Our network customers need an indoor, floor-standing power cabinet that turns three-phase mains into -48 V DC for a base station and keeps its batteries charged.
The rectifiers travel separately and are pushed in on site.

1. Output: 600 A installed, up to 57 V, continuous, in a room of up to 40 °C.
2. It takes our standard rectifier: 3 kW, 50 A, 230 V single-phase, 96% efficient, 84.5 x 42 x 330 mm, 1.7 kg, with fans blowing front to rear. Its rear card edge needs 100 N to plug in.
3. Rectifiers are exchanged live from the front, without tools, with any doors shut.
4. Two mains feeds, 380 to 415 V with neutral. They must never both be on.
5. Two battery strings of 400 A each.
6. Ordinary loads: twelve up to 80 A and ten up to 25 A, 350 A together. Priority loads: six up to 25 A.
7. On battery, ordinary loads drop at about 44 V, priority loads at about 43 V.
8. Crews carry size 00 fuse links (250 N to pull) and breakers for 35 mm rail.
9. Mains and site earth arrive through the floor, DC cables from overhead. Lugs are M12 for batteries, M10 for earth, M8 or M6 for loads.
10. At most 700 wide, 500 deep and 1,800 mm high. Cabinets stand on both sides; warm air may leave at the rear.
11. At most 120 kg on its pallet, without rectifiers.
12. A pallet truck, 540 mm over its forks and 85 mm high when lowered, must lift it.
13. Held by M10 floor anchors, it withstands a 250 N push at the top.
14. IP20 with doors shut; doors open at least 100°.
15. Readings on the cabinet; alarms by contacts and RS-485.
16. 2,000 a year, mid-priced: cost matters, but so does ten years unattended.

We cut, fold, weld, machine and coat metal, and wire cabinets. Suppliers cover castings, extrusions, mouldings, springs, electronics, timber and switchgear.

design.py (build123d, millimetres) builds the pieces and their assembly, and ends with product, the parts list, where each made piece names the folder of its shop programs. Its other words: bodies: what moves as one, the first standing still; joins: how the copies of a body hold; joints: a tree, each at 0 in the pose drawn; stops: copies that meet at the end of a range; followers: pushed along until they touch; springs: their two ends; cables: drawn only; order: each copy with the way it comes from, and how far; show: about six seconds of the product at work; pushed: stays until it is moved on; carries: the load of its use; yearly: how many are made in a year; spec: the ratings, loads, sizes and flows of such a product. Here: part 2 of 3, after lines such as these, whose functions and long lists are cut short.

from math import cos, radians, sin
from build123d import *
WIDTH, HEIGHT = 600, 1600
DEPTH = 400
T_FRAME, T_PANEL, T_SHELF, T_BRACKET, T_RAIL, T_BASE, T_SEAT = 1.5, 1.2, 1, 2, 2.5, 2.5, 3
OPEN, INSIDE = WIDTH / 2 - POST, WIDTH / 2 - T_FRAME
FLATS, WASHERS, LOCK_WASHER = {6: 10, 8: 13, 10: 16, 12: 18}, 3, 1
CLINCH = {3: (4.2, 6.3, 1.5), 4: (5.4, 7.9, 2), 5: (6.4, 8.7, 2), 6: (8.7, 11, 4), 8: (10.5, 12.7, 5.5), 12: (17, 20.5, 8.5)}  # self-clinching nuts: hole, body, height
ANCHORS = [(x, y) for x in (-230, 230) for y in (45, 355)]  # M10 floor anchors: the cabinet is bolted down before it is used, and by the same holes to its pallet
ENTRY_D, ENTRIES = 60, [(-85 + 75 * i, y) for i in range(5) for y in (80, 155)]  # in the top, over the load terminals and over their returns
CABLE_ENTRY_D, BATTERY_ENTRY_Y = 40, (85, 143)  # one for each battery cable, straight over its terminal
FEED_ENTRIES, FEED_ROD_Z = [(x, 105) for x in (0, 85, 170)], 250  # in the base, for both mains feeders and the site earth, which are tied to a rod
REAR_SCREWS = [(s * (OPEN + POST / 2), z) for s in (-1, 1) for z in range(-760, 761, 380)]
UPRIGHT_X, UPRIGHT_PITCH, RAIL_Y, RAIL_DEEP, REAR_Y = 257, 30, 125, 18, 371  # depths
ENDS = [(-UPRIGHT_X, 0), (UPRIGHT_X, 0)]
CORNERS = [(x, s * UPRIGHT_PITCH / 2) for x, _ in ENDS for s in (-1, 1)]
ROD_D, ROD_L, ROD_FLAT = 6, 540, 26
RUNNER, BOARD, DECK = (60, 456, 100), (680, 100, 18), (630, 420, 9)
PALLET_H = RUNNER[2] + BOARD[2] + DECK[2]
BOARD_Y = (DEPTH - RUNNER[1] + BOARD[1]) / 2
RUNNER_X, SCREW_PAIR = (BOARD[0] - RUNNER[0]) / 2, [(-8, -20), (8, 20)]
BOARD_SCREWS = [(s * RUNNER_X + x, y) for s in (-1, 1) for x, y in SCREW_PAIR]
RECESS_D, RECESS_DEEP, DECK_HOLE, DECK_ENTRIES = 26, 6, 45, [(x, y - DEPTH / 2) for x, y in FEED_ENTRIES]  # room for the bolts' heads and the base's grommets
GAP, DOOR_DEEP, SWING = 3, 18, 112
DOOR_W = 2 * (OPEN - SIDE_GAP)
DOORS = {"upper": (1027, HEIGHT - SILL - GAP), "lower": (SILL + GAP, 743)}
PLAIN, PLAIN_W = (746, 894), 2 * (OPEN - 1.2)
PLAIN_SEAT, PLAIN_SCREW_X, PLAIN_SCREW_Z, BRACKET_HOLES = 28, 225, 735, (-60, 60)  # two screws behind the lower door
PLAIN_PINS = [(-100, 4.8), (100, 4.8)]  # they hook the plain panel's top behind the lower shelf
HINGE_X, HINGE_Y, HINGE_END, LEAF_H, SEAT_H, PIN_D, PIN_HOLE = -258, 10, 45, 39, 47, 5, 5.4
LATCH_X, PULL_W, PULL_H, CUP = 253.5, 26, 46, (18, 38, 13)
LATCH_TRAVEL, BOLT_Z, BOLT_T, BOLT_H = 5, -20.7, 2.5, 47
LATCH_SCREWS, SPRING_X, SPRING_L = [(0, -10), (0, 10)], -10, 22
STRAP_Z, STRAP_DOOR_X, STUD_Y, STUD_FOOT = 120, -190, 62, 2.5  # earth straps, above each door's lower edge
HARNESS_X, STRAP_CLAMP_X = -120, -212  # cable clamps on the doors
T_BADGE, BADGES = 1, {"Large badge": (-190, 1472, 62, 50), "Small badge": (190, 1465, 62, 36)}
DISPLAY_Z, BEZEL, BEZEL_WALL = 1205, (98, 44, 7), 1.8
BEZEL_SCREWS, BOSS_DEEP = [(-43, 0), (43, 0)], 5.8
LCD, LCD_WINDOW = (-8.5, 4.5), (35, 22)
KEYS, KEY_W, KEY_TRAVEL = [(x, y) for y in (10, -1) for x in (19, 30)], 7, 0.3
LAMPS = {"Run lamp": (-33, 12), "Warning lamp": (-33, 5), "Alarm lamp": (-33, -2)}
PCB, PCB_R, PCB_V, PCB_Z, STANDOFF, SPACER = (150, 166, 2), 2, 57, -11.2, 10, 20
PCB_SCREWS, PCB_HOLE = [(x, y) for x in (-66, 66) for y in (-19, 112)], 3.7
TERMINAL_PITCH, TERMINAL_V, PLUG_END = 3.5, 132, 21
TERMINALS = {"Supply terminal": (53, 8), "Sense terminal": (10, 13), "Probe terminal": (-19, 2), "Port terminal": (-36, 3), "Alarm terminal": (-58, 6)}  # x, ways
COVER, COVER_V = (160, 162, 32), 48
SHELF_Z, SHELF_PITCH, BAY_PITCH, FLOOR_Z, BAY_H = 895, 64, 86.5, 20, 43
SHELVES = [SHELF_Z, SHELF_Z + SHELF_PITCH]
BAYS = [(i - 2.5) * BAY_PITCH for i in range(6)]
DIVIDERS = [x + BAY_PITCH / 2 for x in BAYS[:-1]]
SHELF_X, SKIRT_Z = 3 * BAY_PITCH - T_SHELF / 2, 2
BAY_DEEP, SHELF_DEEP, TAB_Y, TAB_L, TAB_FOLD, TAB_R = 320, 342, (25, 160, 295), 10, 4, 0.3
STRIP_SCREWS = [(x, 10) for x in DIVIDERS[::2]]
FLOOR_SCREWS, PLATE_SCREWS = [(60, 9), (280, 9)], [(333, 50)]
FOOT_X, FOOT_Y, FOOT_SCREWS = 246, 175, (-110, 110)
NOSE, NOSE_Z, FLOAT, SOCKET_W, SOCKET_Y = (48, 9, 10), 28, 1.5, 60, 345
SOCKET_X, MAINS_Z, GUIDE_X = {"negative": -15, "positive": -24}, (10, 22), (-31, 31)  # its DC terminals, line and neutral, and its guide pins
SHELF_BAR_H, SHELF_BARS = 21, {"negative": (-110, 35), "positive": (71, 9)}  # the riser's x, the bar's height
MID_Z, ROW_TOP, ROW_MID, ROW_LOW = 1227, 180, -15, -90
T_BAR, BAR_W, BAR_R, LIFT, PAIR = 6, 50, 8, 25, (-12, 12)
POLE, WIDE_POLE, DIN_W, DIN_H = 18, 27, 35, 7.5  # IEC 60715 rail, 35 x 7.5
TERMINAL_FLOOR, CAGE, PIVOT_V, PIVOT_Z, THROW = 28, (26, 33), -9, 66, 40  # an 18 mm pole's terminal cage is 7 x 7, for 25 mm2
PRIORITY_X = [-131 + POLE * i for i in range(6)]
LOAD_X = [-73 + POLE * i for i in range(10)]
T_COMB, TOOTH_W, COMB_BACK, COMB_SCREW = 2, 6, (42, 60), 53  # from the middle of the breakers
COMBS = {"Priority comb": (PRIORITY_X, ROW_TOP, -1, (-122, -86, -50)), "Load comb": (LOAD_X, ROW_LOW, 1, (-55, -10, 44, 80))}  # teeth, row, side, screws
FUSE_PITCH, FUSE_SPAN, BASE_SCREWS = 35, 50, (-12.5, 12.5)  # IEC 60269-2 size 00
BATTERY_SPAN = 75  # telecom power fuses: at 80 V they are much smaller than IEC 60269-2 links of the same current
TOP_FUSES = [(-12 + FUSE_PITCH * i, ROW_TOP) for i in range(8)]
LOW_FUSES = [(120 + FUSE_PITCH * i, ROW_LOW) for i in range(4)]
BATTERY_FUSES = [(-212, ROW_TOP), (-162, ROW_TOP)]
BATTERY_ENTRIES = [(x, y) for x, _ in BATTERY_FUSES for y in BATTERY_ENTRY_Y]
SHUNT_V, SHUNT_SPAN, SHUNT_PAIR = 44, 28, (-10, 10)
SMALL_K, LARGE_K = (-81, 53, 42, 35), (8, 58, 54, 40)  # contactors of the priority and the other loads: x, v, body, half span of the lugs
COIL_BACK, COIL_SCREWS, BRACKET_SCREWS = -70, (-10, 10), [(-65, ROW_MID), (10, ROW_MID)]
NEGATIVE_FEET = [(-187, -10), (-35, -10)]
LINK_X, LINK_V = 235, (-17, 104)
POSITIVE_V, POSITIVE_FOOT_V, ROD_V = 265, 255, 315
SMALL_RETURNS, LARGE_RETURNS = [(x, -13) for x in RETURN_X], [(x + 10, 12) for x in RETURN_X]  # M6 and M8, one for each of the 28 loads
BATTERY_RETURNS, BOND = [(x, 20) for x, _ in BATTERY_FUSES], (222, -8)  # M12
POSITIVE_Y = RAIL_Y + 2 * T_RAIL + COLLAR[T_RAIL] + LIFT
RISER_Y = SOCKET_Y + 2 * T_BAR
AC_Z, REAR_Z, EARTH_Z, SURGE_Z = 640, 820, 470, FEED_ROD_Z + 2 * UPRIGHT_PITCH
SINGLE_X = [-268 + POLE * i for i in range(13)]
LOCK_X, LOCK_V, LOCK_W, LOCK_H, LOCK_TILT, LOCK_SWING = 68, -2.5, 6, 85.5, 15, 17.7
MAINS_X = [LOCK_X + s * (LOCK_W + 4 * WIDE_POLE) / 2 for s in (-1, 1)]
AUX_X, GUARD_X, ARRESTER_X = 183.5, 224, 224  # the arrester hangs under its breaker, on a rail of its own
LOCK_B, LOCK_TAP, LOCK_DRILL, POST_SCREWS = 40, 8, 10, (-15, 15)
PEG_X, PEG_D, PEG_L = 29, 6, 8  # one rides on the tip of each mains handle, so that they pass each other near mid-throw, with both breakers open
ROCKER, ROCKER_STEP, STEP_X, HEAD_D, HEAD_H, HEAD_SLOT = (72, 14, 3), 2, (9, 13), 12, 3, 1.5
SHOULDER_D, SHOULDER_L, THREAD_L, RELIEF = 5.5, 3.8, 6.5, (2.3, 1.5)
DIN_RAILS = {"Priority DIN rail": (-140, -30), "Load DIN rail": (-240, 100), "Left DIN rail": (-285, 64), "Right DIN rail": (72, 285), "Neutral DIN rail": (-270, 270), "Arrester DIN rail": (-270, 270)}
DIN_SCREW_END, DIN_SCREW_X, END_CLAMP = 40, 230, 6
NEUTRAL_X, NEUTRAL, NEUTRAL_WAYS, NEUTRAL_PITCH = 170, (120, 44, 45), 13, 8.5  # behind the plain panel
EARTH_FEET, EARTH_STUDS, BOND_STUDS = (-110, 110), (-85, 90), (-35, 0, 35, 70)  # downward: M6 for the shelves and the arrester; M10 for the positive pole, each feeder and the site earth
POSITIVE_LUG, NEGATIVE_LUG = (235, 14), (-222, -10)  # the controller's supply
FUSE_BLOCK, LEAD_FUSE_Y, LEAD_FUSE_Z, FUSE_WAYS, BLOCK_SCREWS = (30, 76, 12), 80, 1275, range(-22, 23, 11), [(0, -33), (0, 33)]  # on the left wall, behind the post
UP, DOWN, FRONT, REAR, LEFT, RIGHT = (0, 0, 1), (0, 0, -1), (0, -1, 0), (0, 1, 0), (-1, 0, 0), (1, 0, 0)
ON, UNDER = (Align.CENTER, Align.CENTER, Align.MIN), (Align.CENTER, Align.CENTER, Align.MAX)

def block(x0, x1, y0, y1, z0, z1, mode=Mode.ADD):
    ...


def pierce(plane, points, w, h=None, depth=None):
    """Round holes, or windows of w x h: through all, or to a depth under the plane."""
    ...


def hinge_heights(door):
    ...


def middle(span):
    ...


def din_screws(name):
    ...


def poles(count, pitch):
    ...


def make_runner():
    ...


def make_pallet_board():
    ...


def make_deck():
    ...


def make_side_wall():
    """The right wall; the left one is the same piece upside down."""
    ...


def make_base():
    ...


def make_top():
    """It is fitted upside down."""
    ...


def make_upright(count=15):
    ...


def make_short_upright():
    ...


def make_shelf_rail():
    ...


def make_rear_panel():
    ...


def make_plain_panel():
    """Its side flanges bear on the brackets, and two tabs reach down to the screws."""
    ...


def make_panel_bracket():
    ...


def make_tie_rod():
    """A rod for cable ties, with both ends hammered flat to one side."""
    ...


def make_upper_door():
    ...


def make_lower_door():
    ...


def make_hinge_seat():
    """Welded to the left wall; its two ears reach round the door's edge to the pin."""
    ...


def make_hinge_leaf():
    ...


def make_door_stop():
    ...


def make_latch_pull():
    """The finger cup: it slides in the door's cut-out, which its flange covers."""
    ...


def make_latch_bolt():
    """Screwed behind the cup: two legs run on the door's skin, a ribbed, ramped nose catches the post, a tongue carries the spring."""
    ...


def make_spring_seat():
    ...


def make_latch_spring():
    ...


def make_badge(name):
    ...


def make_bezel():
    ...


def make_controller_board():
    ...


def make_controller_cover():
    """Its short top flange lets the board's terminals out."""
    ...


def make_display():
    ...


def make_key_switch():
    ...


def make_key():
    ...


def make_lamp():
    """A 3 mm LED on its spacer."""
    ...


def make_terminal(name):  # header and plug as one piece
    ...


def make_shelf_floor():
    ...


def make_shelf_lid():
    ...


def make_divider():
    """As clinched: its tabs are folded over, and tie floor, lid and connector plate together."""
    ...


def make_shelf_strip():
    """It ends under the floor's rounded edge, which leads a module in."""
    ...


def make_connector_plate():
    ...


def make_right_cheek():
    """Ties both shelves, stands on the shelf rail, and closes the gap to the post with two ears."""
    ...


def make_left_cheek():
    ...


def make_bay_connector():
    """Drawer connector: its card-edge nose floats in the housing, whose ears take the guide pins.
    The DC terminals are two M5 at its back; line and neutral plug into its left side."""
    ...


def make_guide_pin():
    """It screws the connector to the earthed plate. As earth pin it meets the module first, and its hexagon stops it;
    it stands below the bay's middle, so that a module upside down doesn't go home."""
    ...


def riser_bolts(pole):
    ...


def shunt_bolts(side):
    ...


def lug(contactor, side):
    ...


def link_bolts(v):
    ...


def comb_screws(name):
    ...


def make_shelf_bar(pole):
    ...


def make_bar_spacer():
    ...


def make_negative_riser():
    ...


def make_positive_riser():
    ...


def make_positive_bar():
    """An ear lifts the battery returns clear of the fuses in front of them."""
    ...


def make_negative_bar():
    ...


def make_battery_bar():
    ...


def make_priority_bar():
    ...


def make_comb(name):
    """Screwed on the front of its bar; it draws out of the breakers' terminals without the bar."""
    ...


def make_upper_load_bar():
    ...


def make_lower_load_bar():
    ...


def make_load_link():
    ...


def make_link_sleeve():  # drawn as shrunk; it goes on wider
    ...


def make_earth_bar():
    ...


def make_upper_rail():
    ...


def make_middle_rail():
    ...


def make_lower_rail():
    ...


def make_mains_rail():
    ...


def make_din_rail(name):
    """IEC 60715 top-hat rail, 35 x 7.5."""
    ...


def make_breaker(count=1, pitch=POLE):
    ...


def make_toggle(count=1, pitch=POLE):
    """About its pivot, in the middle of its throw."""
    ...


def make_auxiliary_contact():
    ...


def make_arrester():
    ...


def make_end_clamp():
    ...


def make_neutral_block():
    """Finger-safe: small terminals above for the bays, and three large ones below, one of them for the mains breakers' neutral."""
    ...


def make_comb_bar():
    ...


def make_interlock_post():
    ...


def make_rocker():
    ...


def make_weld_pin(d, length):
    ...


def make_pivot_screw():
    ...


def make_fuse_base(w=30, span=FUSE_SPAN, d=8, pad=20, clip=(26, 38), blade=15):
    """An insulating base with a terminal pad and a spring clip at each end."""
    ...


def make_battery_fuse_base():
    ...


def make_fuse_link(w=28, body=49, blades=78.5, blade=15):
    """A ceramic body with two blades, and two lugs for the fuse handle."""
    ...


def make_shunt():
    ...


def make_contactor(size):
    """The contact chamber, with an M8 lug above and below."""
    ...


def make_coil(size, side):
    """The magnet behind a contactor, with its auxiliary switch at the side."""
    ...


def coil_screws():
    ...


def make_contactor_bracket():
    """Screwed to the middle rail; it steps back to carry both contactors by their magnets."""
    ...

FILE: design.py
def make_fuse_block():
    """Five pairs of clips for IEC 60127 fuses, each clip with its terminal."""
    w, h, high = FUSE_BLOCK
    with BuildPart() as p:
        Box(w, h, 4, align=ON)
        for v in FUSE_WAYS:
            for s in (-1, 1):
                block(s * 5, s * w / 2, v - 4, v + 4, 4, high)
            block(-10.5, 10.5, v - 2.6, v + 2.6, high - 5.2, high, Mode.SUBTRACT)
        pierce(Plane.XY, BLOCK_SCREWS, 3.8)
    return p.part


def make_lead_fuse():
    with BuildPart() as p:
        Cylinder(2.6, 20, rotation=(0, 90, 0))
    return p.part

def make_insulator():
    """A standoff with an M6 stud below and an M6 insert above."""
    with BuildPart() as p:
        with BuildSketch():
            RegularPolygon(9.5, 6, major_radius=False)
        extrude(amount=LIFT)
        Cylinder(3, 7, align=UNDER)
        pierce(Plane.XY.offset(LIFT), [(0, 0)], 6, depth=10)
    return p.part


# ---------------------------------------------------------------- standard parts
def make_ring(outer, bore, h):
    with BuildPart() as p:
        Cylinder(outer / 2, h, align=ON)
        pierce(Plane.XY, [(0, 0)], bore)
    return p.part


def make_screw(d, length):
    """Pan head with a cross recess."""
    head, h = {2.2: (4.2, 1.8), 2.9: (5.5, 2.4), 3: (5.6, 2.4), 4: (8, 3.1), 5: (9.5, 3.7), 6: (12, 4.6)}[d]
    with BuildPart() as p:
        Cylinder(head / 2, h, align=ON)
        chamfer(p.edges().sort_by(Axis.Z)[-1], 0.45 * h)
        Cylinder(d / 2, length, align=UNDER)
        for w, l in ((d / 5, d), (d, d / 5)):
            pierce(Plane.XY.offset(h), [(0, 0)], w, l, h / 2)
    return p.part


def make_locked_screw(d, length):
    """DIN 6900 pan head screw with a captive lock washer."""
    with BuildPart() as p:
        with Locations((0, 0, LOCK_WASHER)):
            add(make_screw(d, length))
        Cylinder(d, LOCK_WASHER, align=ON)
    return p.part


def make_wood_screw():
    with BuildPart() as p:
        Cone(2.5, 5, 2.5, align=UNDER)
        Cylinder(2.5, 50, align=UNDER)
    return p.part


def hexagon(flats, z0, z1):
    with BuildSketch(Plane.XY.offset(z0)) as outline:
        RegularPolygon(flats / 2, 6, major_radius=False)
    extrude(outline.sketch, z1 - z0)


def make_bolt(d, length):
    """DIN 6900 hexagon bolt with captive plain and spring washers."""
    with BuildPart() as p:
        Cylinder(d, WASHERS, align=ON)
        hexagon(FLATS[d], WASHERS, WASHERS + 0.66 * d)
        Cylinder(d / 2, length - WASHERS, align=UNDER)
    return p.part


def make_cup_bolt():  # its square neck bites into the wood and is left off
    """DIN 603 M10x40."""
    with BuildPart() as p:
        Cylinder(12, 5, align=ON)
        fillet(p.edges().sort_by(Axis.Z)[-1], 4.5)
        Cylinder(5, 40, align=UNDER)
    return p.part


def make_nut(d):
    """A hexagon nut with a flange, or with a captive washer."""
    with BuildPart() as p:
        Cylinder(d + 1, d / 5, align=ON)
        hexagon(FLATS[d], 0, d)
        pierce(Plane.XY, [(0, 0)], d)
    return p.part


def make_clinch_nut(d):  # its toothed ring and the groove that the metal flows into are left off
    hole, body, h = CLINCH[d]
    with BuildPart() as p:
        Cylinder(body / 2, h, align=ON)
        Cylinder(hole / 2, 0.9, align=UNDER)
        pierce(Plane.XY, [(0, 0)], d)
    return p.part


def make_stud(d, length):  # self-clinching: its knurled head sinks flush into the bar
    with BuildPart() as p:
        Cylinder(d / 2, length, align=ON)
    return p.part


def make_weld_stud(d, length):
    with BuildPart() as p:
        Cylinder(d + 1, STUD_FOOT, align=ON)
        Cylinder(d / 2, STUD_FOOT + length, align=ON)
    return p.part


def make_standoff():
    with BuildPart() as p:
        Cylinder(6, 1, align=ON)
        Cylinder(3, STANDOFF, align=ON)
        pierce(Plane.XY.offset(STANDOFF), [(0, 0)], 3, depth=8)
    return p.part


def make_spacer():
    with BuildPart() as p:
        hexagon(5.5, 0, SPACER)
        Cylinder(1.5, 6, align=UNDER)
        pierce(Plane.XY.offset(SPACER), [(0, 0)], 3, depth=8)
    return p.part


def make_hinge_pin():
    with BuildPart() as p:
        Cylinder(4, 2, align=ON)
        Cylinder(PIN_D / 2, SEAT_H + 3, align=UNDER)
        chamfer(p.edges().sort_by(Axis.Z)[0], 0.5)
        with Locations((0, 0, -SEAT_H - 1.35)):
            add(make_ring(8, 4, 0.75), mode=Mode.SUBTRACT)
    return p.part


def make_e_clip():
    with BuildPart() as p:
        add(make_ring(9, 4, 0.7))
        block(0, 5, -1.7, 1.7, 0, 1, Mode.SUBTRACT)
    return p.part


def make_bumper():
    with BuildPart() as p:
        Cone(4.2, 5, 3, align=UNDER)
    return p.part


def make_cable_clamp():
    with BuildPart() as p:
        Box(12, 30, 10, align=ON)
        pierce(Plane.YZ, [(0, 5.2)], 25, 6.6)
    return p.part


def make_grommet(d, t):
    """A blind grommet: the installer cuts its membrane."""
    r = d / 2
    with BuildPart() as p:
        with BuildSketch(Plane.XZ):
            Polygon((0, 0), (r, 0), (r, t), (r + 3, t), (r + 3, t + 2), (r - 3, t + 2), (r - 3, 1), (0, 1), align=None)
            Polygon((r - 3, 0), (r - 3, -2), (r, -2), (r + 1, 0), align=None)
        revolve()
    return p.part


# ---------------------------------------------------------------- places
def point(x, y, z):
    return [x, y, z + PALLET_H]


def at(x, y, z, way=UP):
    """A place in the cabinet, with the piece's z along way."""
    return Plane(point(x, y, z), x_dir=REAR if way[0] else RIGHT, z_dir=way).location


def spread(frame, points, z=0, turn=Rot()):
    return [frame * Pos(x, v, z) * turn for x, v in points]


FLIP, HALF_TURN = Rot(0, 180, 0), Rot(0, 0, 180)
SIDES = [(-1, LEFT, RIGHT), (1, RIGHT, LEFT)]  # sign, outward, inward
panel, mains = at(0, RAIL_Y, MID_Z, FRONT), at(0, RAIL_Y, AC_Z, FRONT)
rear_rail, display = at(0, REAR_Y, REAR_Z, FRONT), at(0, 0, DISPLAY_Z, FRONT)
terminals = {name: display * Pos(x, TERMINAL_V, PCB_Z) for name, (x, _) in TERMINALS.items()}
latches = [at(LATCH_X, 0, middle(span), FRONT) for span in DOORS.values()]
hinges = [(z, turn, lift) for door in DOORS for z, turn, lift in zip(hinge_heights(door), (Rot(), FLIP), ((SEAT_H - LEAF_H) / 2 - T_SEAT, 0))]  # the lower hinge carries
shelf_bars = {pole: [at(0, SOCKET_Y + T_BAR, z + v, FRONT) for z in SHELVES] for pole, (_, v) in SHELF_BARS.items()}
sockets = [at(x, BAY_DEEP + T_FRAME, z + NOSE_Z, FRONT) for z in SHELVES for x in BAYS]
shelf_laps = [(bar, SHELF_BARS[pole][0]) for pole in SHELF_BARS for bar in shelf_bars[pole]]
positive = at(0, POSITIVE_Y + T_BAR, MID_Z + POSITIVE_V, FRONT)
neutral, feed_rail, bars = rear_rail * Pos(0, UPRIGHT_PITCH), at(0, RAIL_Y + T_RAIL, FEED_ROD_Z + UPRIGHT_PITCH, FRONT), panel * Pos(0, 0, LIFT)
surge = at(0, RAIL_Y + T_RAIL, SURGE_Z, FRONT)
lead_fuses = at(STANDOFF - INSIDE, LEAD_FUSE_Y, LEAD_FUSE_Z, RIGHT)
earth = at(INSIDE - STUD_FOOT, STUD_Y, EARTH_Z, LEFT)
wall_studs = [at(-INSIDE, STUD_Y, span[0] + STRAP_Z, RIGHT) for span in DOORS.values()]
door_studs = [at(STRAP_DOOR_X, T_PANEL, span[0] + STRAP_Z, REAR) for span in DOORS.values()]
cable_clamps = [(STRAP_CLAMP_X, span[0] + STRAP_Z) for span in DOORS.values()] + [(HARNESS_X, DISPLAY_Z + TERMINAL_V + PLUG_END + 23)]
fuses = TOP_FUSES + LOW_FUSES
dc_breakers = spread(panel, [(x, ROW_TOP) for x in PRIORITY_X] + [(x, ROW_LOW) for x in LOAD_X])
singles, main_breakers = spread(mains, [(x, 0) for x in SINGLE_X]), spread(mains, [(x, 0) for x in MAINS_X])
OFF, SWITCHED_ON = Pos(0, PIVOT_V, PIVOT_Z) * Rot(THROW, 0, 0), Pos(0, PIVOT_V, PIVOT_Z) * Rot(-THROW, 0, 0)
din_places = dict(zip(DIN_RAILS, (panel * Pos(0, ROW_TOP), panel * Pos(0, ROW_LOW), mains, mains)))
lock = mains * Pos(LOCK_X, LOCK_V)
rocker = lock * Pos(0, 0, LOCK_H) * Rot(0, 0, -LOCK_TILT)
rails = spread(panel, [(0, ROW_TOP), (0, ROW_MID), (0, ROW_LOW)]) + [mains]
rods = [panel * Pos(0, ROD_V, -T_RAIL), rear_rail * Pos(0, -UPRIGHT_PITCH), feed_rail * Pos(0, -UPRIGHT_PITCH)]
bar_terminals = ([(x, v - FUSE_SPAN) for x, v in TOP_FUSES] + [(x, v + FUSE_SPAN) for x, v in LOW_FUSES]
                 + shunt_bolts(-1) + shunt_bolts(1) + [lug(k, s) for k in (SMALL_K, LARGE_K) for s in (-1, 1)])
free_terminals = [(x, v + FUSE_SPAN) for x, v in TOP_FUSES] + [(x, v - FUSE_SPAN) for x, v in LOW_FUSES]
battery_terminals = spread(bars, [(x, v - BATTERY_SPAN) for x, v in BATTERY_FUSES], T_BAR) + spread(bars, [(x, v + BATTERY_SPAN) for x, v in BATTERY_FUSES])
battery_returns = spread(positive, BATTERY_RETURNS, T_BAR) + spread(positive, [BOND], 0, FLIP)
lugs, returns = spread(positive, SMALL_RETURNS + [POSITIVE_LUG], T_BAR) + spread(bars, [NEGATIVE_LUG], T_BAR), spread(positive, LARGE_RETURNS, T_BAR)
comb_laps = spread(bars, [q for name in COMBS for q in comb_screws(name)], T_BAR)

end_clamps = (spread(mains, [(SINGLE_X[0] - (POLE + END_CLAMP) / 2, 0), (GUARD_X + 2 * POLE + END_CLAMP / 2, 0)])
              + spread(neutral, [(NEUTRAL_X + d, 0) for d in poles(2, NEUTRAL[0] + END_CLAMP)])
              + spread(surge, [(ARRESTER_X + d, 0) for d in poles(2, 4 * POLE + END_CLAMP)]))
laps = (spread(panel, link_bolts(LINK_V[0]) + link_bolts(LINK_V[1]), LIFT + 2 * T_BAR) + spread(panel, riser_bolts("negative"), LIFT + T_BAR)
        + spread(positive, [(x, 0) for x, _ in riser_bolts("positive")], T_BAR))
positive_feet = [at(x, POSITIVE_Y - LIFT, MID_Z + POSITIVE_FOOT_V, REAR) for x, _ in ENDS]
insulators = spread(panel, NEGATIVE_FEET) + positive_feet


def copies(piece, places):
    return [place * piece for place in places]


def behind(places, depth=T_BAR):
    """The places of the clinch nuts for the bolts at these places."""
    return [place * Pos(0, 0, -depth) * FLIP for place in places]

if __name__ == "__main__":
    assembly = Compound(children=[
        *copies(make_runner(), [at(s * RUNNER_X, DEPTH / 2, RUNNER[2] - PALLET_H) for s in (-1, 1)]),  # Runner
        *copies(make_pallet_board(), boards := [at(0, BOARD_Y, -DECK[2]), at(0, DEPTH - BOARD_Y, -DECK[2]) * HALF_TURN]),  # Pallet board
        *copies(make_wood_screw(), [q for board in boards for q in spread(board, BOARD_SCREWS)]),  # Pallet screw
        at(0, DEPTH / 2, 0) * make_deck(),  # Deck-1
        *copies(make_cup_bolt(), [at(x, y, RUNNER[2] + RECESS_DEEP - PALLET_H, DOWN) for x, y in ANCHORS]),  # Anchor bolt
        *copies(nut10 := make_nut(10), [at(x, y, T_BASE) for x, y in ANCHORS]),  # Anchor nut
        at(0, 0, 0) * make_base(),  # Base-1
        at(0, 0, HEIGHT) * FLIP * make_top(),  # Top-1
        *copies(make_side_wall(), [at(-WIDTH / 2, 0, HEIGHT / 2) * FLIP, at(WIDTH / 2, 0, HEIGHT / 2)]),  # Side wall
        *copies(make_upright(), [panel * Pos(x, ROD_V - 7 * UPRIGHT_PITCH, -T_RAIL) * turn for (x, _), turn in zip(ENDS, (HALF_TURN, Rot()))]),  # Upright
        *copies(make_short_upright(), [f * Pos(x, 0) * turn for f in (mains * Pos(0, 0, -T_RAIL), rear_rail, feed_rail) for (x, _), turn in zip(ENDS, (HALF_TURN, Rot()))]),  # Short upright
        *copies(make_shelf_rail(), [at(-FOOT_X, FOOT_Y, SHELF_Z - T_FRAME) * HALF_TURN, at(FOOT_X, FOOT_Y, SHELF_Z - T_FRAME)]),  # Shelf rail
        *copies(make_hinge_seat(), [at(HINGE_X, HINGE_Y, z + lift) for z, _, lift in hinges]),  # Hinge seat
        *copies(make_door_stop(), [at(INSIDE, DOOR_DEEP + 3, z) for z, _, _ in hinges]),  # Door stop
        *copies(make_bumper(), [at(DOOR_W / 2 - 3, DOOR_DEEP + 3, z, REAR) for z, _, _ in hinges]),  # Bumper
        *copies(make_panel_bracket(), [at(s * PLAIN_SCREW_X, PLAIN_SEAT, PLAIN_SCREW_Z + BRACKET_HOLES[1], FRONT) * turn for s, turn in ((-1, HALF_TURN), (1, Rot()))]),  # Panel bracket
        *copies(make_weld_stud(6, 16), wall_studs + door_studs),  # Earth stud
        *copies(make_weld_stud(10, 20), spread(earth, [(0, v) for v in EARTH_FEET], -STUD_FOOT)),  # Bar stud
        *copies(make_grommet(ENTRY_D, T_FRAME), [at(x, y, HEIGHT - T_FRAME) for x, y in ENTRIES]),  # Grommet
        *copies(make_grommet(CABLE_ENTRY_D, T_FRAME), [at(x, y, HEIGHT - T_FRAME) for x, y in BATTERY_ENTRIES]),  # Battery grommet
        *copies(make_grommet(CABLE_ENTRY_D, T_BASE), [at(x, y, 0) for x, y in FEED_ENTRIES]),  # Feeder grommet
        at(0, DEPTH, HEIGHT / 2, FRONT) * make_rear_panel(),  # Rear panel-1
        at(0, 0, middle(PLAIN), FRONT) * make_plain_panel(),  # Plain panel-1
        *copies(m4 := make_locked_screw(4, 6), [at(x, DEPTH + T_PANEL, HEIGHT / 2 + z, REAR) for x, z in REAR_SCREWS]),  # Rear screw
        *copies(make_weld_pin(4, 8), [at(x, y, PLAIN[1], DOWN) for x, y in PLAIN_PINS]),  # Panel pin
        *copies(m4, [at(s * PLAIN_SCREW_X, PLAIN_SEAT - T_PANEL, PLAIN_SCREW_Z, FRONT) for s in (-1, 1)]),  # Panel screw
        *copies(make_shelf_floor(), [at(0, 0, z) for z in SHELVES]),  # Shelf floor
        *copies(make_clinch_nut(3), [at(x, y, z + v, way) for z in SHELVES for y, way in ((T_FRAME + T_SHELF, REAR), (BAY_DEEP - T_SHELF, FRONT)) for x, v in STRIP_SCREWS]),  # Flange nut
        *copies(make_clinch_nut(4), [at(s * (SHELF_X - T_SHELF), y, z + v, inward) for z in SHELVES for s, _, inward in SIDES for y, v in FLOOR_SCREWS]),  # Side nut
        *copies(make_shelf_lid(), [at(0, 0, z) for z in SHELVES]),  # Shelf lid
        *copies(make_divider(), [at(x - T_SHELF / 2, 0, z + FLOOR_Z + BAY_H / 2, RIGHT) for z in SHELVES for x in DIVIDERS]),  # Divider
        *copies(make_shelf_strip(), [at(0, 0, z, FRONT) for z in SHELVES]),  # Shelf strip
        *copies(m3 := make_screw(3, 6), [at(x, 0, z + v, FRONT) for z in SHELVES for x, v in STRIP_SCREWS]),  # Strip screw
        *copies(make_connector_plate(), [at(0, BAY_DEEP, z) for z in SHELVES]),  # Connector plate
        *copies(m3, [at(x, BAY_DEEP + T_FRAME, z + v, REAR) for z in SHELVES for x, v in STRIP_SCREWS]),  # Plate screw
        *copies(make_bay_connector(), sockets),  # Bay connector
        *copies(make_guide_pin(), [q * Pos(d, 0, T_FRAME) for q in sockets for d in GUIDE_X]),  # Guide pin
        at(-SHELF_X - T_SHELF, 0, SHELF_Z) * make_left_cheek(),  # Left cheek-1
        at(SHELF_X + T_SHELF, 0, SHELF_Z) * make_right_cheek(),  # Right cheek-1
        *copies(make_locked_screw(4, 8), [at(s * (SHELF_X + T_SHELF + T_FRAME), y, z + v, outward) for s, outward, _ in SIDES for z in SHELVES for y, v in FLOOR_SCREWS + PLATE_SCREWS]),  # Cheek screw
        *copies(m5 := make_locked_screw(5, 8), [at(s * FOOT_X, FOOT_Y + y, SHELF_Z - T_FRAME - T_BRACKET, DOWN) for s in (-1, 1) for y in FOOT_SCREWS]),  # Foot screw
        *copies(make_shelf_bar("negative"), shelf_bars["negative"]),  # Negative shelf bar
        *copies(make_shelf_bar("positive"), shelf_bars["positive"]),  # Positive shelf bar
        *copies(m5_long := make_locked_screw(5, 14), [bar * Pos(x + SOCKET_X[pole], 0) * FLIP for pole in SHELF_BARS for bar in shelf_bars[pole] for x in BAYS]),  # Connector screw
        *copies(make_stud(6, 26), [bar * Pos(x + d, 0, T_BAR) * FLIP for bar, x in shelf_laps for d in PAIR]),  # Riser stud
        *copies(make_bar_spacer(), [bar * Pos(x, 0, -T_BAR) for bar, x in shelf_laps]),  # Bar spacer
        *copies(nut6 := make_nut(6), [bar * Pos(x + d, 0, -2 * T_BAR) * FLIP for bar, x in shelf_laps for d in PAIR]),  # Riser nut
        at(SHELF_BARS["negative"][0], RISER_Y, MID_Z, FRONT) * make_negative_riser(),  # Negative riser-1
        at(SHELF_BARS["positive"][0], RISER_Y, MID_Z, FRONT) * make_positive_riser(),  # Positive riser-1
        rails[0] * make_upper_rail(),  # Upper rail-1
        rails[1] * make_middle_rail(),  # Middle rail-1
        rails[2] * make_lower_rail(),  # Lower rail-1
        rails[3] * make_mains_rail(),  # Mains rail-1
        *copies(m6 := make_locked_screw(6, 10), spread(rails[0], CORNERS) + spread(rails[1], ENDS) + spread(rails[2], CORNERS) + spread(mains, ENDS, 1) + spread(neutral, ENDS, 1) + spread(surge, ENDS, 1)),  # Rail screw
        *copies(make_tie_rod(), rods),  # Tie rod
        *copies(m6, [q for rod in rods for q in spread(rod, ENDS, 0.4 * ROD_D)]),  # Rod screw
        din_places["Priority DIN rail"] * Pos(middle(DIN_RAILS["Priority DIN rail"]), 0) * make_din_rail("Priority DIN rail"),  # Priority DIN rail-1
        din_places["Load DIN rail"] * Pos(middle(DIN_RAILS["Load DIN rail"]), 0) * make_din_rail("Load DIN rail"),  # Load DIN rail-1
        mains * Pos(middle(DIN_RAILS["Left DIN rail"]), 0) * make_din_rail("Left DIN rail"),  # Left DIN rail-1
        mains * Pos(middle(DIN_RAILS["Right DIN rail"]), 0) * make_din_rail("Right DIN rail"),  # Right DIN rail-1
        neutral * make_din_rail("Neutral DIN rail"),  # Neutral DIN rail-1
        surge * make_din_rail("Arrester DIN rail"),  # Arrester DIN rail-1
        *copies(m5, [q for name, place in din_places.items() for q in spread(place, din_screws(name), 1)]),  # DIN screw
        *copies(make_end_clamp(), end_clamps),  # End clamp
        *copies(make_ring(20, 10.5, 2), [q * Pos(0, 0, -2) for q in positive_feet]),  # Insulator washer
        *copies(make_insulator(), insulators),  # Insulator
        *copies(make_bolt(6, 16), [q * Pos(0, 0, LIFT + T_BAR) for q in insulators]),  # Insulator bolt
        *copies(make_fuse_base(), spread(panel, fuses)),  # Fuse base
        *copies(make_fuse_link(), spread(panel, fuses)),  # Fuse link
        *copies(make_battery_fuse_base(), spread(panel, BATTERY_FUSES)),  # Battery fuse base
        *copies(make_fuse_link(34, 68, 125, 25), spread(panel, BATTERY_FUSES)),  # Battery fuse link
        *copies(make_locked_screw(5, 16), spread(panel, [(x, v + d) for x, v in fuses + BATTERY_FUSES for d in BASE_SCREWS], 10)),  # Base screw
        *copies(make_breaker(), dc_breakers),  # DC breaker
        *copies(make_toggle(), [q * OFF for q in dc_breakers]),  # DC toggle
        *copies(make_shunt(), spread(panel, [(x, SHUNT_V) for x, _ in BATTERY_FUSES], LIFT)),  # Shunt
        panel * Pos(*SMALL_K[:2], LIFT) * make_contactor(SMALL_K),  # Battery contactor-1
        panel * Pos(*SMALL_K[:2], LIFT) * make_coil(SMALL_K, 1),  # Battery contactor coil-1
        panel * Pos(*LARGE_K[:2], LIFT) * make_contactor(LARGE_K),  # Load contactor-1
        panel * Pos(*LARGE_K[:2], LIFT) * make_coil(LARGE_K, -1),  # Load contactor coil-1
        panel * make_contactor_bracket(),  # Contactor bracket-1
        *copies(m6, spread(panel, BRACKET_SCREWS, T_BRACKET)),  # Bracket screw
        *copies(m5, spread(bars, coil_screws(), COIL_BACK - T_BRACKET, FLIP)),  # Contactor screw
        positive * make_positive_bar(),  # Positive bar-1
        bars * make_negative_bar(),  # Negative bar-1
        *copies(make_battery_bar(), spread(panel, [(x, SHUNT_V + SHUNT_SPAN) for x, _ in BATTERY_FUSES], LIFT)),  # Battery bar
        bars * make_priority_bar(),  # Priority bar-1
        bars * make_upper_load_bar(),  # Upper load bar-1
        bars * make_lower_load_bar(),  # Lower load bar-1
        panel * Pos(LINK_X, 0, LIFT + T_BAR) * make_load_link(),  # Load link-1
        panel * Pos(LINK_X, 0, LIFT + T_BAR) * make_link_sleeve(),  # Link sleeve-1
        bars * Pos(0, 0, T_BAR) * make_comb("Priority comb"),  # Priority comb-1
        bars * Pos(0, 0, T_BAR) * make_comb("Load comb"),  # Load comb-1
        *copies(m5_long, [q * Pos(0, 0, T_COMB) for q in comb_laps]),  # Comb screw
        *copies(make_clinch_nut(5), behind(comb_laps)),  # Comb nut
        *copies(m8 := make_bolt(8, 20), spread(bars, bar_terminals, T_BAR) + spread(bars, free_terminals)),  # Terminal bolt
        *copies(m8, returns),  # Return bolt
        *copies(nut8 := make_clinch_nut(8), behind(returns)),  # Return nut
        *copies(make_bolt(12, 25), battery_terminals + battery_returns),  # Battery bolt
        *copies(make_clinch_nut(12), behind(battery_returns)),  # Battery nut
        *copies(make_bolt(6, 16), lugs),  # Lug bolt
        *copies(make_clinch_nut(6), behind(lugs)),  # Lug nut
        *copies(make_bolt(8, 25), laps),  # Lap bolt
        *copies(nut8, behind(laps, 2 * T_BAR)),  # Lap nut
        *copies(make_breaker(), singles),  # Rectifier breaker
        *copies(make_toggle(), [q * OFF for q in singles]),  # Rectifier toggle
        *copies(make_breaker(4, WIDE_POLE), main_breakers),  # Mains breaker
        *copies(make_toggle(4, WIDE_POLE), [q * OFF for q in main_breakers]),  # Mains toggle
        mains * Pos(AUX_X, 0) * make_auxiliary_contact(),  # Auxiliary contact-1
        mains * Pos(GUARD_X, 0) * make_breaker(4),  # Arrester breaker-1
        mains * Pos(GUARD_X, 0) * SWITCHED_ON * make_toggle(4),  # Arrester toggle-1
        surge * Pos(ARRESTER_X, 0) * make_arrester(),  # Surge arrester-1
        mains * Pos(SINGLE_X[6], 0) * make_comb_bar(),  # Comb bar-1
        lock * make_interlock_post(),  # Interlock post-1
        *copies(m3_long := make_screw(3, 8), spread(lock, [(0, d) for d in POST_SCREWS], -T_RAIL, FLIP)),  # Post screw

        rocker * make_rocker(),  # Rocker-1
        *copies(make_weld_pin(PEG_D, PEG_L), spread(rocker, [(-PEG_X, 0), (PEG_X, 0)], -ROCKER_STEP)),  # Rocker peg
        lock * Pos(0, 0, LOCK_H + ROCKER[2] + 0.1) * make_ring(12, 6.4, 0.5),  # Wave washer-1

        lock * Pos(0, 0, LOCK_H + SHOULDER_L) * make_pivot_screw(),  # Pivot screw-1
        neutral * Pos(NEUTRAL_X, 0) * make_neutral_block(),  # Neutral block-1
        earth * make_earth_bar(),  # Earth bar-1
        *copies(make_stud(6, 18), spread(earth, [(0, v) for v in EARTH_STUDS])),  # Lug stud
        *copies(make_stud(10, 25), spread(earth, [(0, v) for v in BOND_STUDS])),  # Bond stud
        *copies(nut10, spread(earth, [(0, v) for v in EARTH_FEET + BOND_STUDS], T_BAR)),  # Bond nut
        *copies(nut6, [q * Pos(0, 0, STUD_FOOT) for q in wall_studs + door_studs] + spread(earth, [(0, v) for v in EARTH_STUDS], T_BAR)),  # Earth nut
        at(0, 0, middle(DOORS["upper"]), FRONT) * make_upper_door(),  # Upper door-1
        at(0, 0, middle(DOORS["lower"]), FRONT) * make_lower_door(),  # Lower door-1
        *copies(make_hinge_leaf(), [at(HINGE_X, HINGE_Y, z) for z, _, _ in hinges]),  # Hinge leaf
        *copies(make_hinge_pin(), pins := [at(HINGE_X, HINGE_Y, z + lift) * turn * Pos(0, 0, SEAT_H / 2) for z, turn, lift in hinges]),  # Hinge pin
        *copies(make_e_clip(), [q * Pos(0, 0, -SEAT_H - 1.3) * Rot(0, 0, 0 if turn is FLIP else 180) for q, (_, turn, _) in zip(pins, hinges)]),  # Hinge clip
        *copies(make_latch_pull(), latches),  # Latch pull
        *copies(make_latch_bolt(), latches),  # Latch bolt
        *copies(make_screw(2.9, 9.5), [q for latch in latches for q in spread(latch, LATCH_SCREWS, BOLT_Z - BOLT_T, FLIP)]),  # Latch screw
        *copies(make_spring_seat(), [q * Pos(SPRING_X - SPRING_L, 0, -T_PANEL) for q in latches]),  # Spring seat
        *copies(make_latch_spring(), [q * Pos(SPRING_X, 0, BOLT_Z - BOLT_T / 2) * Rot(0, -90, 0) for q in latches]),  # Latch spring
        *copies(make_cable_clamp(), [at(x, T_PANEL, z, REAR) for x, z in cable_clamps]),  # Cable clamp
        at(BADGES["Large badge"][0], 0, BADGES["Large badge"][1], FRONT) * make_badge("Large badge"),  # Large badge-1
        at(BADGES["Small badge"][0], 0, BADGES["Small badge"][1], FRONT) * make_badge("Small badge"),  # Small badge-1
        display * make_bezel(),  # Bezel-1
        *copies(make_screw(2.2, 6.5), spread(display, BEZEL_SCREWS, -T_PANEL, FLIP)),  # Bezel screw
        *copies(make_standoff(), spread(display, PCB_SCREWS, -T_PANEL, FLIP) + spread(lead_fuses, BLOCK_SCREWS, -STANDOFF)),  # Standoff
        lead_fuses * make_fuse_block(),  # Lead fuse block-1
        *copies(make_lead_fuse(), spread(lead_fuses, [(0, v) for v in FUSE_WAYS], FUSE_BLOCK[2] - 2.6)),  # Lead fuse
        *copies(m3_long, spread(lead_fuses, BLOCK_SCREWS, 4)),  # Block screw
        display * Pos(0, 0, PCB_Z - PCB[2]) * make_controller_board(),  # Controller board-1
        display * Pos(*LCD, PCB_Z) * make_display(),  # Display-1
        *copies(make_key_switch(), spread(display, KEYS, PCB_Z)),  # Key switch
        *copies(make_key(), spread(display, KEYS, PCB_Z)),  # Key
        display * Pos(*LAMPS["Run lamp"], PCB_Z) * make_lamp(),  # Run lamp-1
        display * Pos(*LAMPS["Warning lamp"], PCB_Z) * make_lamp(),  # Warning lamp-1
        display * Pos(*LAMPS["Alarm lamp"], PCB_Z) * make_lamp(),  # Alarm lamp-1
        terminals["Supply terminal"] * make_terminal("Supply terminal"),  # Supply terminal-1
        terminals["Sense terminal"] * make_terminal("Sense terminal"),  # Sense terminal-1
        terminals["Probe terminal"] * make_terminal("Probe terminal"),  # Probe terminal-1
        terminals["Port terminal"] * make_terminal("Port terminal"),  # Port terminal-1
        terminals["Alarm terminal"] * make_terminal("Alarm terminal"),  # Alarm terminal-1
        *copies(make_spacer(), spacers := spread(display, PCB_SCREWS, PCB_Z - PCB[2], FLIP)),  # Board spacer
        display * Pos(0, COVER_V, PCB_Z - PCB[2] - SPACER - T_PANEL) * FLIP * make_controller_cover(),  # Controller cover-1
        *copies(m3, [q * Pos(0, 0, SPACER + T_PANEL) for q in spacers]),  # Cover screw
    ])


# ---------------------------------------------------------------- product
def n(name, *numbers):
    """Copies by number: n("Pin", 4) are the first four, n("Pin", 2, 4) the second to the fourth."""
    return [f"{name}-{i}" for i in range(numbers[0] if numbers[1:] else 1, numbers[-1] + 1)]


def made(material, finish, *names):
    return {name: {"folder": name.lower().replace(" ", "_"), "material": material, "finish": finish} for name in names}


def bought(what, *names, **more):
    return {name: {"bought": what, **more} for name in names}


def thread(male, d, z0, z1, x=0, y=0):
    return {"male": male, "d": d, "pitch": {3: 0.5, 4: 0.7, 5: 0.8, 6: 1, 8: 1.25, 10: 1.5, 12: 1.75}[d], "from": [x, y, z0], "to": [x, y, z1]}


def bolts(d, length, *names):
    return bought(f"DIN 6900 hexagon bolt M{d}x{length} with captive plain and spring washers", *names, **STEEL, threads=[thread(True, d, 0, WASHERS - length)])


def locked(d, length, *names, washer="toothed"):
    """A toothed washer also earths what it holds."""
    return bought(f"DIN 6900 pan head screw M{d}x{length} with captive {washer} washer", *names, **STEEL, threads=[thread(True, d, 0, LOCK_WASHER - length)])


def nuts(d, *names):
    return bought(f"DIN 6923 serrated flange nut M{d}", *names, **STEEL, threads=[thread(False, d, 0, d)])


def clinch_nuts(d, *names):
    return bought(f"self-clinching nut M{d}", *names, **STEEL, threads=[thread(False, d, -0.9, CLINCH[d][2])])


def breakers(what, grams, case, toggle):
    return {**bought(what, case, finish="#e4e4e2 plastic", material="PA6 V0", grams=grams), **bought(what, toggle, finish="#4a90cf plastic", material="PA6 V0")}


def contactors(amps, size, name):
    what = f"DC contactor {amps} A, magnetically latched, closing and opening coils 48 V 20 W"
    return {**bought(what, name, finish="#ee6428 plastic", material="PBT-GF30 V0", grams=amps, threads=[thread(False, 8, 0, -12, 0, s * size[3]) for s in (-1, 1)]),
            **bought(what, name + " coil", finish="black paint", material="steel", grams=amps + 200, threads=[thread(False, 5, COIL_BACK, COIL_BACK + 8, d) for d in COIL_SCREWS])}


def fuse_bases(what, name, span, d, grams):
    return bought(what, name, finish="#d8d8d2 plastic", material="PBT-GF30 V0", grams=grams, threads=[thread(False, d, LIFT, LIFT - d - 11, 0, s * span) for s in (-1, 1)])


def put(names, way=None, travel=60, **more):
    return {"put": names, **({"from": way, "travel": travel} if way else {}), **more}


def group(name, *steps):
    return {"group": name, "steps": list(steps)}


def pairs(first, second, how):
    """Joins copy by copy; a single second copy takes them all."""
    return [[a, b, how] for a, b in zip(first, second * len(first) if len(second) == 1 else second)]


GREY, STEEL, EPDM = "#b7bec3 paint", {"finish": "zinc steel", "material": "steel"}, {"finish": "black rubber", "material": "rubber EPDM"}
pieces = {
    **made("pine", "pine", "Runner", "Pallet board"),
    **made("plywood", "plywood", "Deck"),
    **made("steel DC01", GREY, "Base", "Top", "Side wall", "Upright", "Short upright", "Shelf rail", "Hinge seat", "Door stop", "Rear panel", "Plain panel", "Panel bracket",
           "Left cheek", "Right cheek", "Upper door", "Lower door", "Hinge leaf", "Spring seat", "Controller cover"),
    **made("galvanised steel DX51D", "zinc steel", "Shelf floor", "Shelf lid", "Divider", "Shelf strip", "Connector plate", "Upper rail", "Middle rail", "Lower rail", "Mains rail",
           "Contactor bracket"),
    **made("copper", "#d9d3c4 tin", "Bar spacer", "Positive bar", "Negative bar", "Battery bar", "Priority bar", "Upper load bar", "Lower load bar", "Load link", "Earth bar", *COMBS),
    **made("copper", "#d9d3c4 paint", "Negative shelf bar", "Positive shelf bar", "Negative riser", "Positive riser"),  # insulated with epoxy powder, except at their tinned laps
    **made("mild steel S235", "zinc steel", "Tie rod", "Interlock post"),
    **made("mild steel S235", "#70777d paint", "Rocker"),
    **made("free-cutting steel 11SMnPb30", "zinc steel", "Pivot screw"),
    **made("PA6 V0", "black plastic", "Latch pull", "Latch bolt"),
    **made("stainless steel 304", "steel", "Latch spring"),
    **made("PC", "#454c57 plastic", *BADGES),
    **made("ABS V0", "#a9adab plastic", "Bezel"),
    **made("FR4", "green", "Controller board"),
    **bought("WOOD 5x50", "Pallet screw"),
    **bought("ISO7045 M3x6", "Strip screw", "Plate screw", "Cover screw"),
    **bought("ISO7045 M3x8", "Post screw", "Block screw"),
    **locked(4, 6, "Rear screw", "Panel screw"), **locked(4, 8, "Cheek screw"), **locked(5, 8, "Foot screw", "DIN screw", "Contactor screw"),
    **locked(6, 10, "Rail screw", "Rod screw", "Bracket screw"),
    **locked(5, 14, "Connector screw", "Comb screw", washer="conical spring"), **locked(5, 16, "Base screw", washer="conical spring"),
    **bought("TAPPING 2.9x9.5", "Latch screw"),
    **bought("TAPPING 2.2x6.5", "Bezel screw"),
    **bought("STUD M6x26", "Riser stud"),
    **bought("STUD M6x18", "Lug stud"),
    **bought("STUD M10x25", "Bond stud"),
    **bought("ISO7089 M10", "Insulator washer"),
    **bought("CLINCH M3", "Flange nut"),
    **bought("CLINCH M4", "Side nut"),
    **bought("CLINCH M5", "Comb nut"),
    **bought("CLINCH M6", "Lug nut"),
    **clinch_nuts(8, "Lap nut", "Return nut"), **clinch_nuts(12, "Battery nut"),
    **bought("DIN6799 4", "Hinge clip"),
    **bought("DIN137 M6", "Wave washer"),
    **bought("FOOT 10x3", "Bumper"),
    **bolts(12, 25, "Battery bolt"), **bolts(8, 20, "Terminal bolt", "Return bolt"), **bolts(8, 25, "Lap bolt"), **bolts(6, 16, "Insulator bolt", "Lug bolt"),
    **bought("DIN 603 cup square bolt M10x40", "Anchor bolt", **STEEL, threads=[thread(True, 10, -14, -40)]),
    **nuts(10, "Anchor nut", "Bond nut"), **nuts(6, "Earth nut"),
    **bought("hexagon nut M6 with captive conical spring washer", "Riser nut", **STEEL, threads=[thread(False, 6, 0, 6)]),
    **bought("DIN 34817 weld stud M10x20", "Bar stud", **STEEL, threads=[thread(True, 10, STUD_FOOT, STUD_FOOT + 20)]),
    **bought("DIN 34817 weld stud M6x16", "Earth stud", **STEEL, threads=[thread(True, 6, STUD_FOOT, STUD_FOOT + 16)]),
    **bought("ISO 13918 weld pin UT 6x8", "Rocker peg", **STEEL),
    **bought("ISO 13918 weld pin UT 4x8", "Panel pin", **STEEL),
    **bought("weld standoff M3x10", "Standoff", **STEEL, threads=[thread(False, 3, STANDOFF, STANDOFF - 8)]),
    **bought("hexagon spacer M3x20, male and female", "Board spacer", **STEEL, threads=[thread(True, 3, 0, -6), thread(False, 3, SPACER, SPACER - 8)]),
    **bought("grooved clevis pin 5 x 50", "Hinge pin", **STEEL),
    **bought("adhesive flat cable clamp 25", "Cable clamp", finish="white plastic", material="PA6 V0"),
    **bought("blind grommet 60 for 1.5 sheet", "Grommet", **EPDM),
    **bought("blind grommet 40 for 1.5 sheet", "Battery grommet", **EPDM),
    **bought("blind grommet 40 for 2.5 sheet", "Feeder grommet", **EPDM),
    **bought("adhesive heat-shrink sleeve for 50 x 6 bar", "Link sleeve", finish="black rubber", material="TPE"),
    **{name: {"bought": f"DIN rail 35 x 7.5, {x1 - x0} long", **STEEL} for name, (x0, x1) in DIN_RAILS.items()},
    **bought("standoff insulator 25, M6 stud and insert", "Insulator", finish="#a8322a plastic", material="bakelite", threads=[thread(True, 6, 0, -7), thread(False, 6, LIFT, LIFT - 10)]),
    **bought("card-edge drawer connector 250 V 25 A, 60 A DC, float 1.5", "Bay connector", finish="black plastic", material="PBT-GF30 V0", grams=70,
             threads=[thread(False, 5, BAY_DEEP + T_FRAME - SOCKET_Y, BAY_DEEP + T_FRAME - SOCKET_Y + 10, SOCKET_X[pole], z - NOSE_Z) for pole, (_, z) in SHELF_BARS.items()]
             + [thread(False, 4, 0, -9, d) for d in GUIDE_X]),
    **bought("earthing guide pin 5 x 20 for drawer connectors, serrated shoulder, M4 stud", "Guide pin", finish="nickel", material="steel", threads=[thread(True, 4, 0, -8)]),
    **fuse_bases("fuse base size 00, spring clip type, 160 A", "Fuse base", FUSE_SPAN, 8, 130),
    **fuse_bases("telecom power fuse base, spring clip type, 600 A 80 V DC, M12 terminals", "Battery fuse base", BATTERY_SPAN, 12, 520),
    **bought("blade fuse link size 00, 100 A", "Fuse link", finish="#d9d5c6 plastic", material="ceramic", grams=170),
    **bought("telecom power fuse link 500 A 80 V DC, blades 6 x 25", "Battery fuse link", finish="#d9d5c6 plastic", material="ceramic", grams=420),
    **bought("fuse block, 5 ways, spring clip type", "Lead fuse block", finish="black plastic", material="PA6 V0", grams=25),
    **bought("ceramic fuse 5 x 20, 2 A 125 V DC", "Lead fuse", finish="white plastic", material="ceramic", grams=1),
    **bought("shunt 500 A 25 mV", "Shunt", finish="brass", material="brass", threads=[thread(False, 8, 0, -12, d, s * SHUNT_SPAN) for d in SHUNT_PAIR for s in (-1, 1)]),
    **contactors(200, SMALL_K, "Battery contactor"), **contactors(400, LARGE_K, "Load contactor"),
    **breakers("circuit breaker 1 pole 32 A 80 V DC with rail clip", 110, "DC breaker", "DC toggle"),
    **breakers("circuit breaker 1 pole 25 A 230 V with rail clip", 110, "Rectifier breaker", "Rectifier toggle"),
    **breakers("circuit breaker 4 pole 100 A 400 V with rail clip", 670, "Mains breaker", "Mains toggle"),
    **breakers("circuit breaker 4 pole 32 A 400 V with rail clip", 440, "Arrester breaker", "Arrester toggle"),
    **bought("auxiliary contact with rail clip", "Auxiliary contact", finish="#e4e4e2 plastic", material="PA6 V0", grams=40),
    **bought("surge arrester 4 pole 385 V 40 kA with remote contact and rail clip", "Surge arrester", finish="#8e9194 plastic", material="PA6 V0", grams=420),
    **bought("neutral distribution block 125 A, IP20, 3 x 35 and 13 x 6 mm2, with rail clip", "Neutral block", finish="#2b8fd8 plastic", material="PA6 V0", grams=320),
    **bought("snap-on end clamp for DIN rail", "End clamp", finish="#8e9194 plastic", material="PA6 V0"),
    **bought("insulated three-phase comb busbar 100 A, 13 pins", "Comb bar", finish="#c9cbd3 plastic", material="PC-ABS V0", grams=200),
    **bought("graphic LCD module 128 x 64, 3.3 V 0.1 W", "Display", finish="#2f6b4c plastic", material="glass", grams=12),
    **bought("tactile switch 6 x 6 with cap", "Key switch", finish="black plastic", material="PA6"),
    **bought("tactile switch 6 x 6 with cap", "Key", finish="white plastic", material="PA6"),
    **{name: {"bought": f"{colour} LED 3 mm on a spacer", "finish": f"{colour} plastic", "material": "PC"} for name, colour in zip(LAMPS, ("green", "yellow", "red"))},
    **{name: {"bought": f"pluggable terminal block {ways} x 3.5, header with push-in plug", "finish": "green plastic", "material": "PA6 V0"} for name, (_, ways) in TERMINALS.items()},
}

pieces["Divider"]["set"] = True
pieces["Pivot screw"]["threads"] = [thread(True, 3, -SHOULDER_L, -SHOULDER_L - THREAD_L)]
pieces["Interlock post"]["threads"] = [thread(False, 3, LOCK_H, LOCK_H - LOCK_TAP)]

on_board = ["Display-1", *n("Key switch", 4), *[f"{name}-1" for name in (*LAMPS, *TERMINALS)]]
toggles = {f"{name.lower()} breaker {i + 1}": (f"{name} toggle-{i + 1}", f"{name} breaker-{i + 1}", place)
           for name, places in (("Mains", main_breakers), ("Rectifier", singles), ("DC", dc_breakers), ("Arrester", [mains * Pos(GUARD_X, 0)])) for i, place in enumerate(places)}
clinched = {"Positive bar-1": n("Lug nut", 15) + n("Return nut", 14) + n("Battery nut", 3), "Negative bar-1": ["Lug nut-16"], "Priority bar-1": n("Comb nut", 3),
            "Lower load bar-1": n("Lap nut", 2) + n("Comb nut", 4, 7), "Upper load bar-1": n("Lap nut", 3, 4), "Negative riser-1": n("Lap nut", 5, 6), "Positive riser-1": n("Lap nut", 7, 8)}
bodies = {"frame": ["Base-1"], "interlock": ["Rocker-1", *n("Rocker peg", 2)], **{name: [toggle] for name, (toggle, _, _) in toggles.items()}, **{f"key {i}": [f"Key-{i}"] for i in range(1, 5)}}
joins = [  # seam welds at base and top; spot welds on the walls and doors; stud welds
    *[[pan, wall, "weld"] for pan in ("Base-1", "Top-1") for wall in n("Side wall", 2)],
    *pairs(n("Upright", 2) + n("Short upright", 6) + n("Shelf rail", 2) + n("Panel bracket", 2), n("Side wall", 2) * 6, "weld"),
    *pairs(n("Hinge seat", 4) + n("Earth stud", 2), ["Side wall-1"], "weld"),
    *pairs(n("Door stop", 4) + n("Bar stud", 2), ["Side wall-2"], "weld"), *pairs(n("Panel pin", 2), ["Plain panel-1"], "weld"),
    *pairs(n("Standoff", 4), ["Upper door-1"], "weld"), *pairs(n("Standoff", 5, 6), ["Side wall-1"], "weld"), *pairs(n("Rocker peg", 2), ["Rocker-1"], "weld"),
    *pairs(n("Bumper", 4), n("Door stop", 4), "glue"),
    *pairs(["Large badge-1", "Small badge-1", "Cable clamp-3"], ["Upper door-1"], "glue"),
    ["Link sleeve-1", "Load link-1", "glue"],
    *[[divider, f"{sheet}-{i}", "stake"] for i in (1, 2) for divider in n("Divider", 5 * i - 4, 5 * i) for sheet in ("Shelf floor", "Shelf lid", "Connector plate")],
    *pairs(n("Flange nut", 6) + n("Side nut", 4), ["Shelf floor-1"], "press"), *pairs(n("Flange nut", 7, 12) + n("Side nut", 5, 8), ["Shelf floor-2"], "press"),
    *pairs(n("Riser stud", 8), [bar for bar in n("Negative shelf bar", 2) + n("Positive shelf bar", 2) for _ in PAIR], "press"),
    *pairs(n("Lug stud", 2) + n("Bond stud", 4), ["Earth bar-1"], "press"),
    *[[nut, bar, "press"] for bar, held in clinched.items() for nut in held],
    *pairs(n("DC breaker", 6), ["Priority DIN rail-1"], "snap"), *pairs(n("DC breaker", 7, 16), ["Load DIN rail-1"], "snap"),
    *pairs(n("Rectifier breaker", 13) + ["Mains breaker-1", "End clamp-1"], ["Left DIN rail-1"], "snap"),
    *pairs(["Mains breaker-2", "Auxiliary contact-1", "Arrester breaker-1", "End clamp-2"], ["Right DIN rail-1"], "snap"),
    *pairs(["Surge arrester-1", *n("End clamp", 5, 6)], ["Arrester DIN rail-1"], "snap"),
    *pairs(["Neutral block-1", *n("End clamp", 3, 4)], ["Neutral DIN rail-1"], "snap"),
    *pairs(n("Fuse link", 12) + n("Battery fuse link", 2), n("Fuse base", 12) + n("Battery fuse base", 2), "clamp"), *pairs(n("Lead fuse", 5), ["Lead fuse block-1"], "clamp"),  # in spring clips
    *pairs(n("Rectifier breaker", 13), ["Comb bar-1"], "clamp"),  # in their screw terminals
    *pairs(on_board, ["Controller board-1"], "solder"),
]  # The pivot screw is also set with thread lock, which has no join of its own
joints = [{"name": name, "type": "hinge", "on": "frame", "moves": name, "at": list((place * OFF).position), "axis": LEFT, "holds_by": [toggle, case],
           "range": [-2 * THROW, 0] if "Arrester" in case else [0, 2 * THROW]} for name, (toggle, case, place) in toggles.items()]

# Each mains toggle has its whole range only while the other is off: the rocker blocks it otherwise
# The wave washer is drawn flat; it stands 1.3 high when free, in a gap of 0.8
joints += [{"name": "interlock", "type": "hinge", "on": "frame", "moves": "interlock", "at": list((lock * Pos(0, 0, LOCK_H)).position), "axis": FRONT,
            "range": [LOCK_TILT - LOCK_SWING, LOCK_TILT + LOCK_SWING], "holds_by": ["Wave washer-1", "Rocker-1"]}]
stops, springs, door_groups = [], [], []
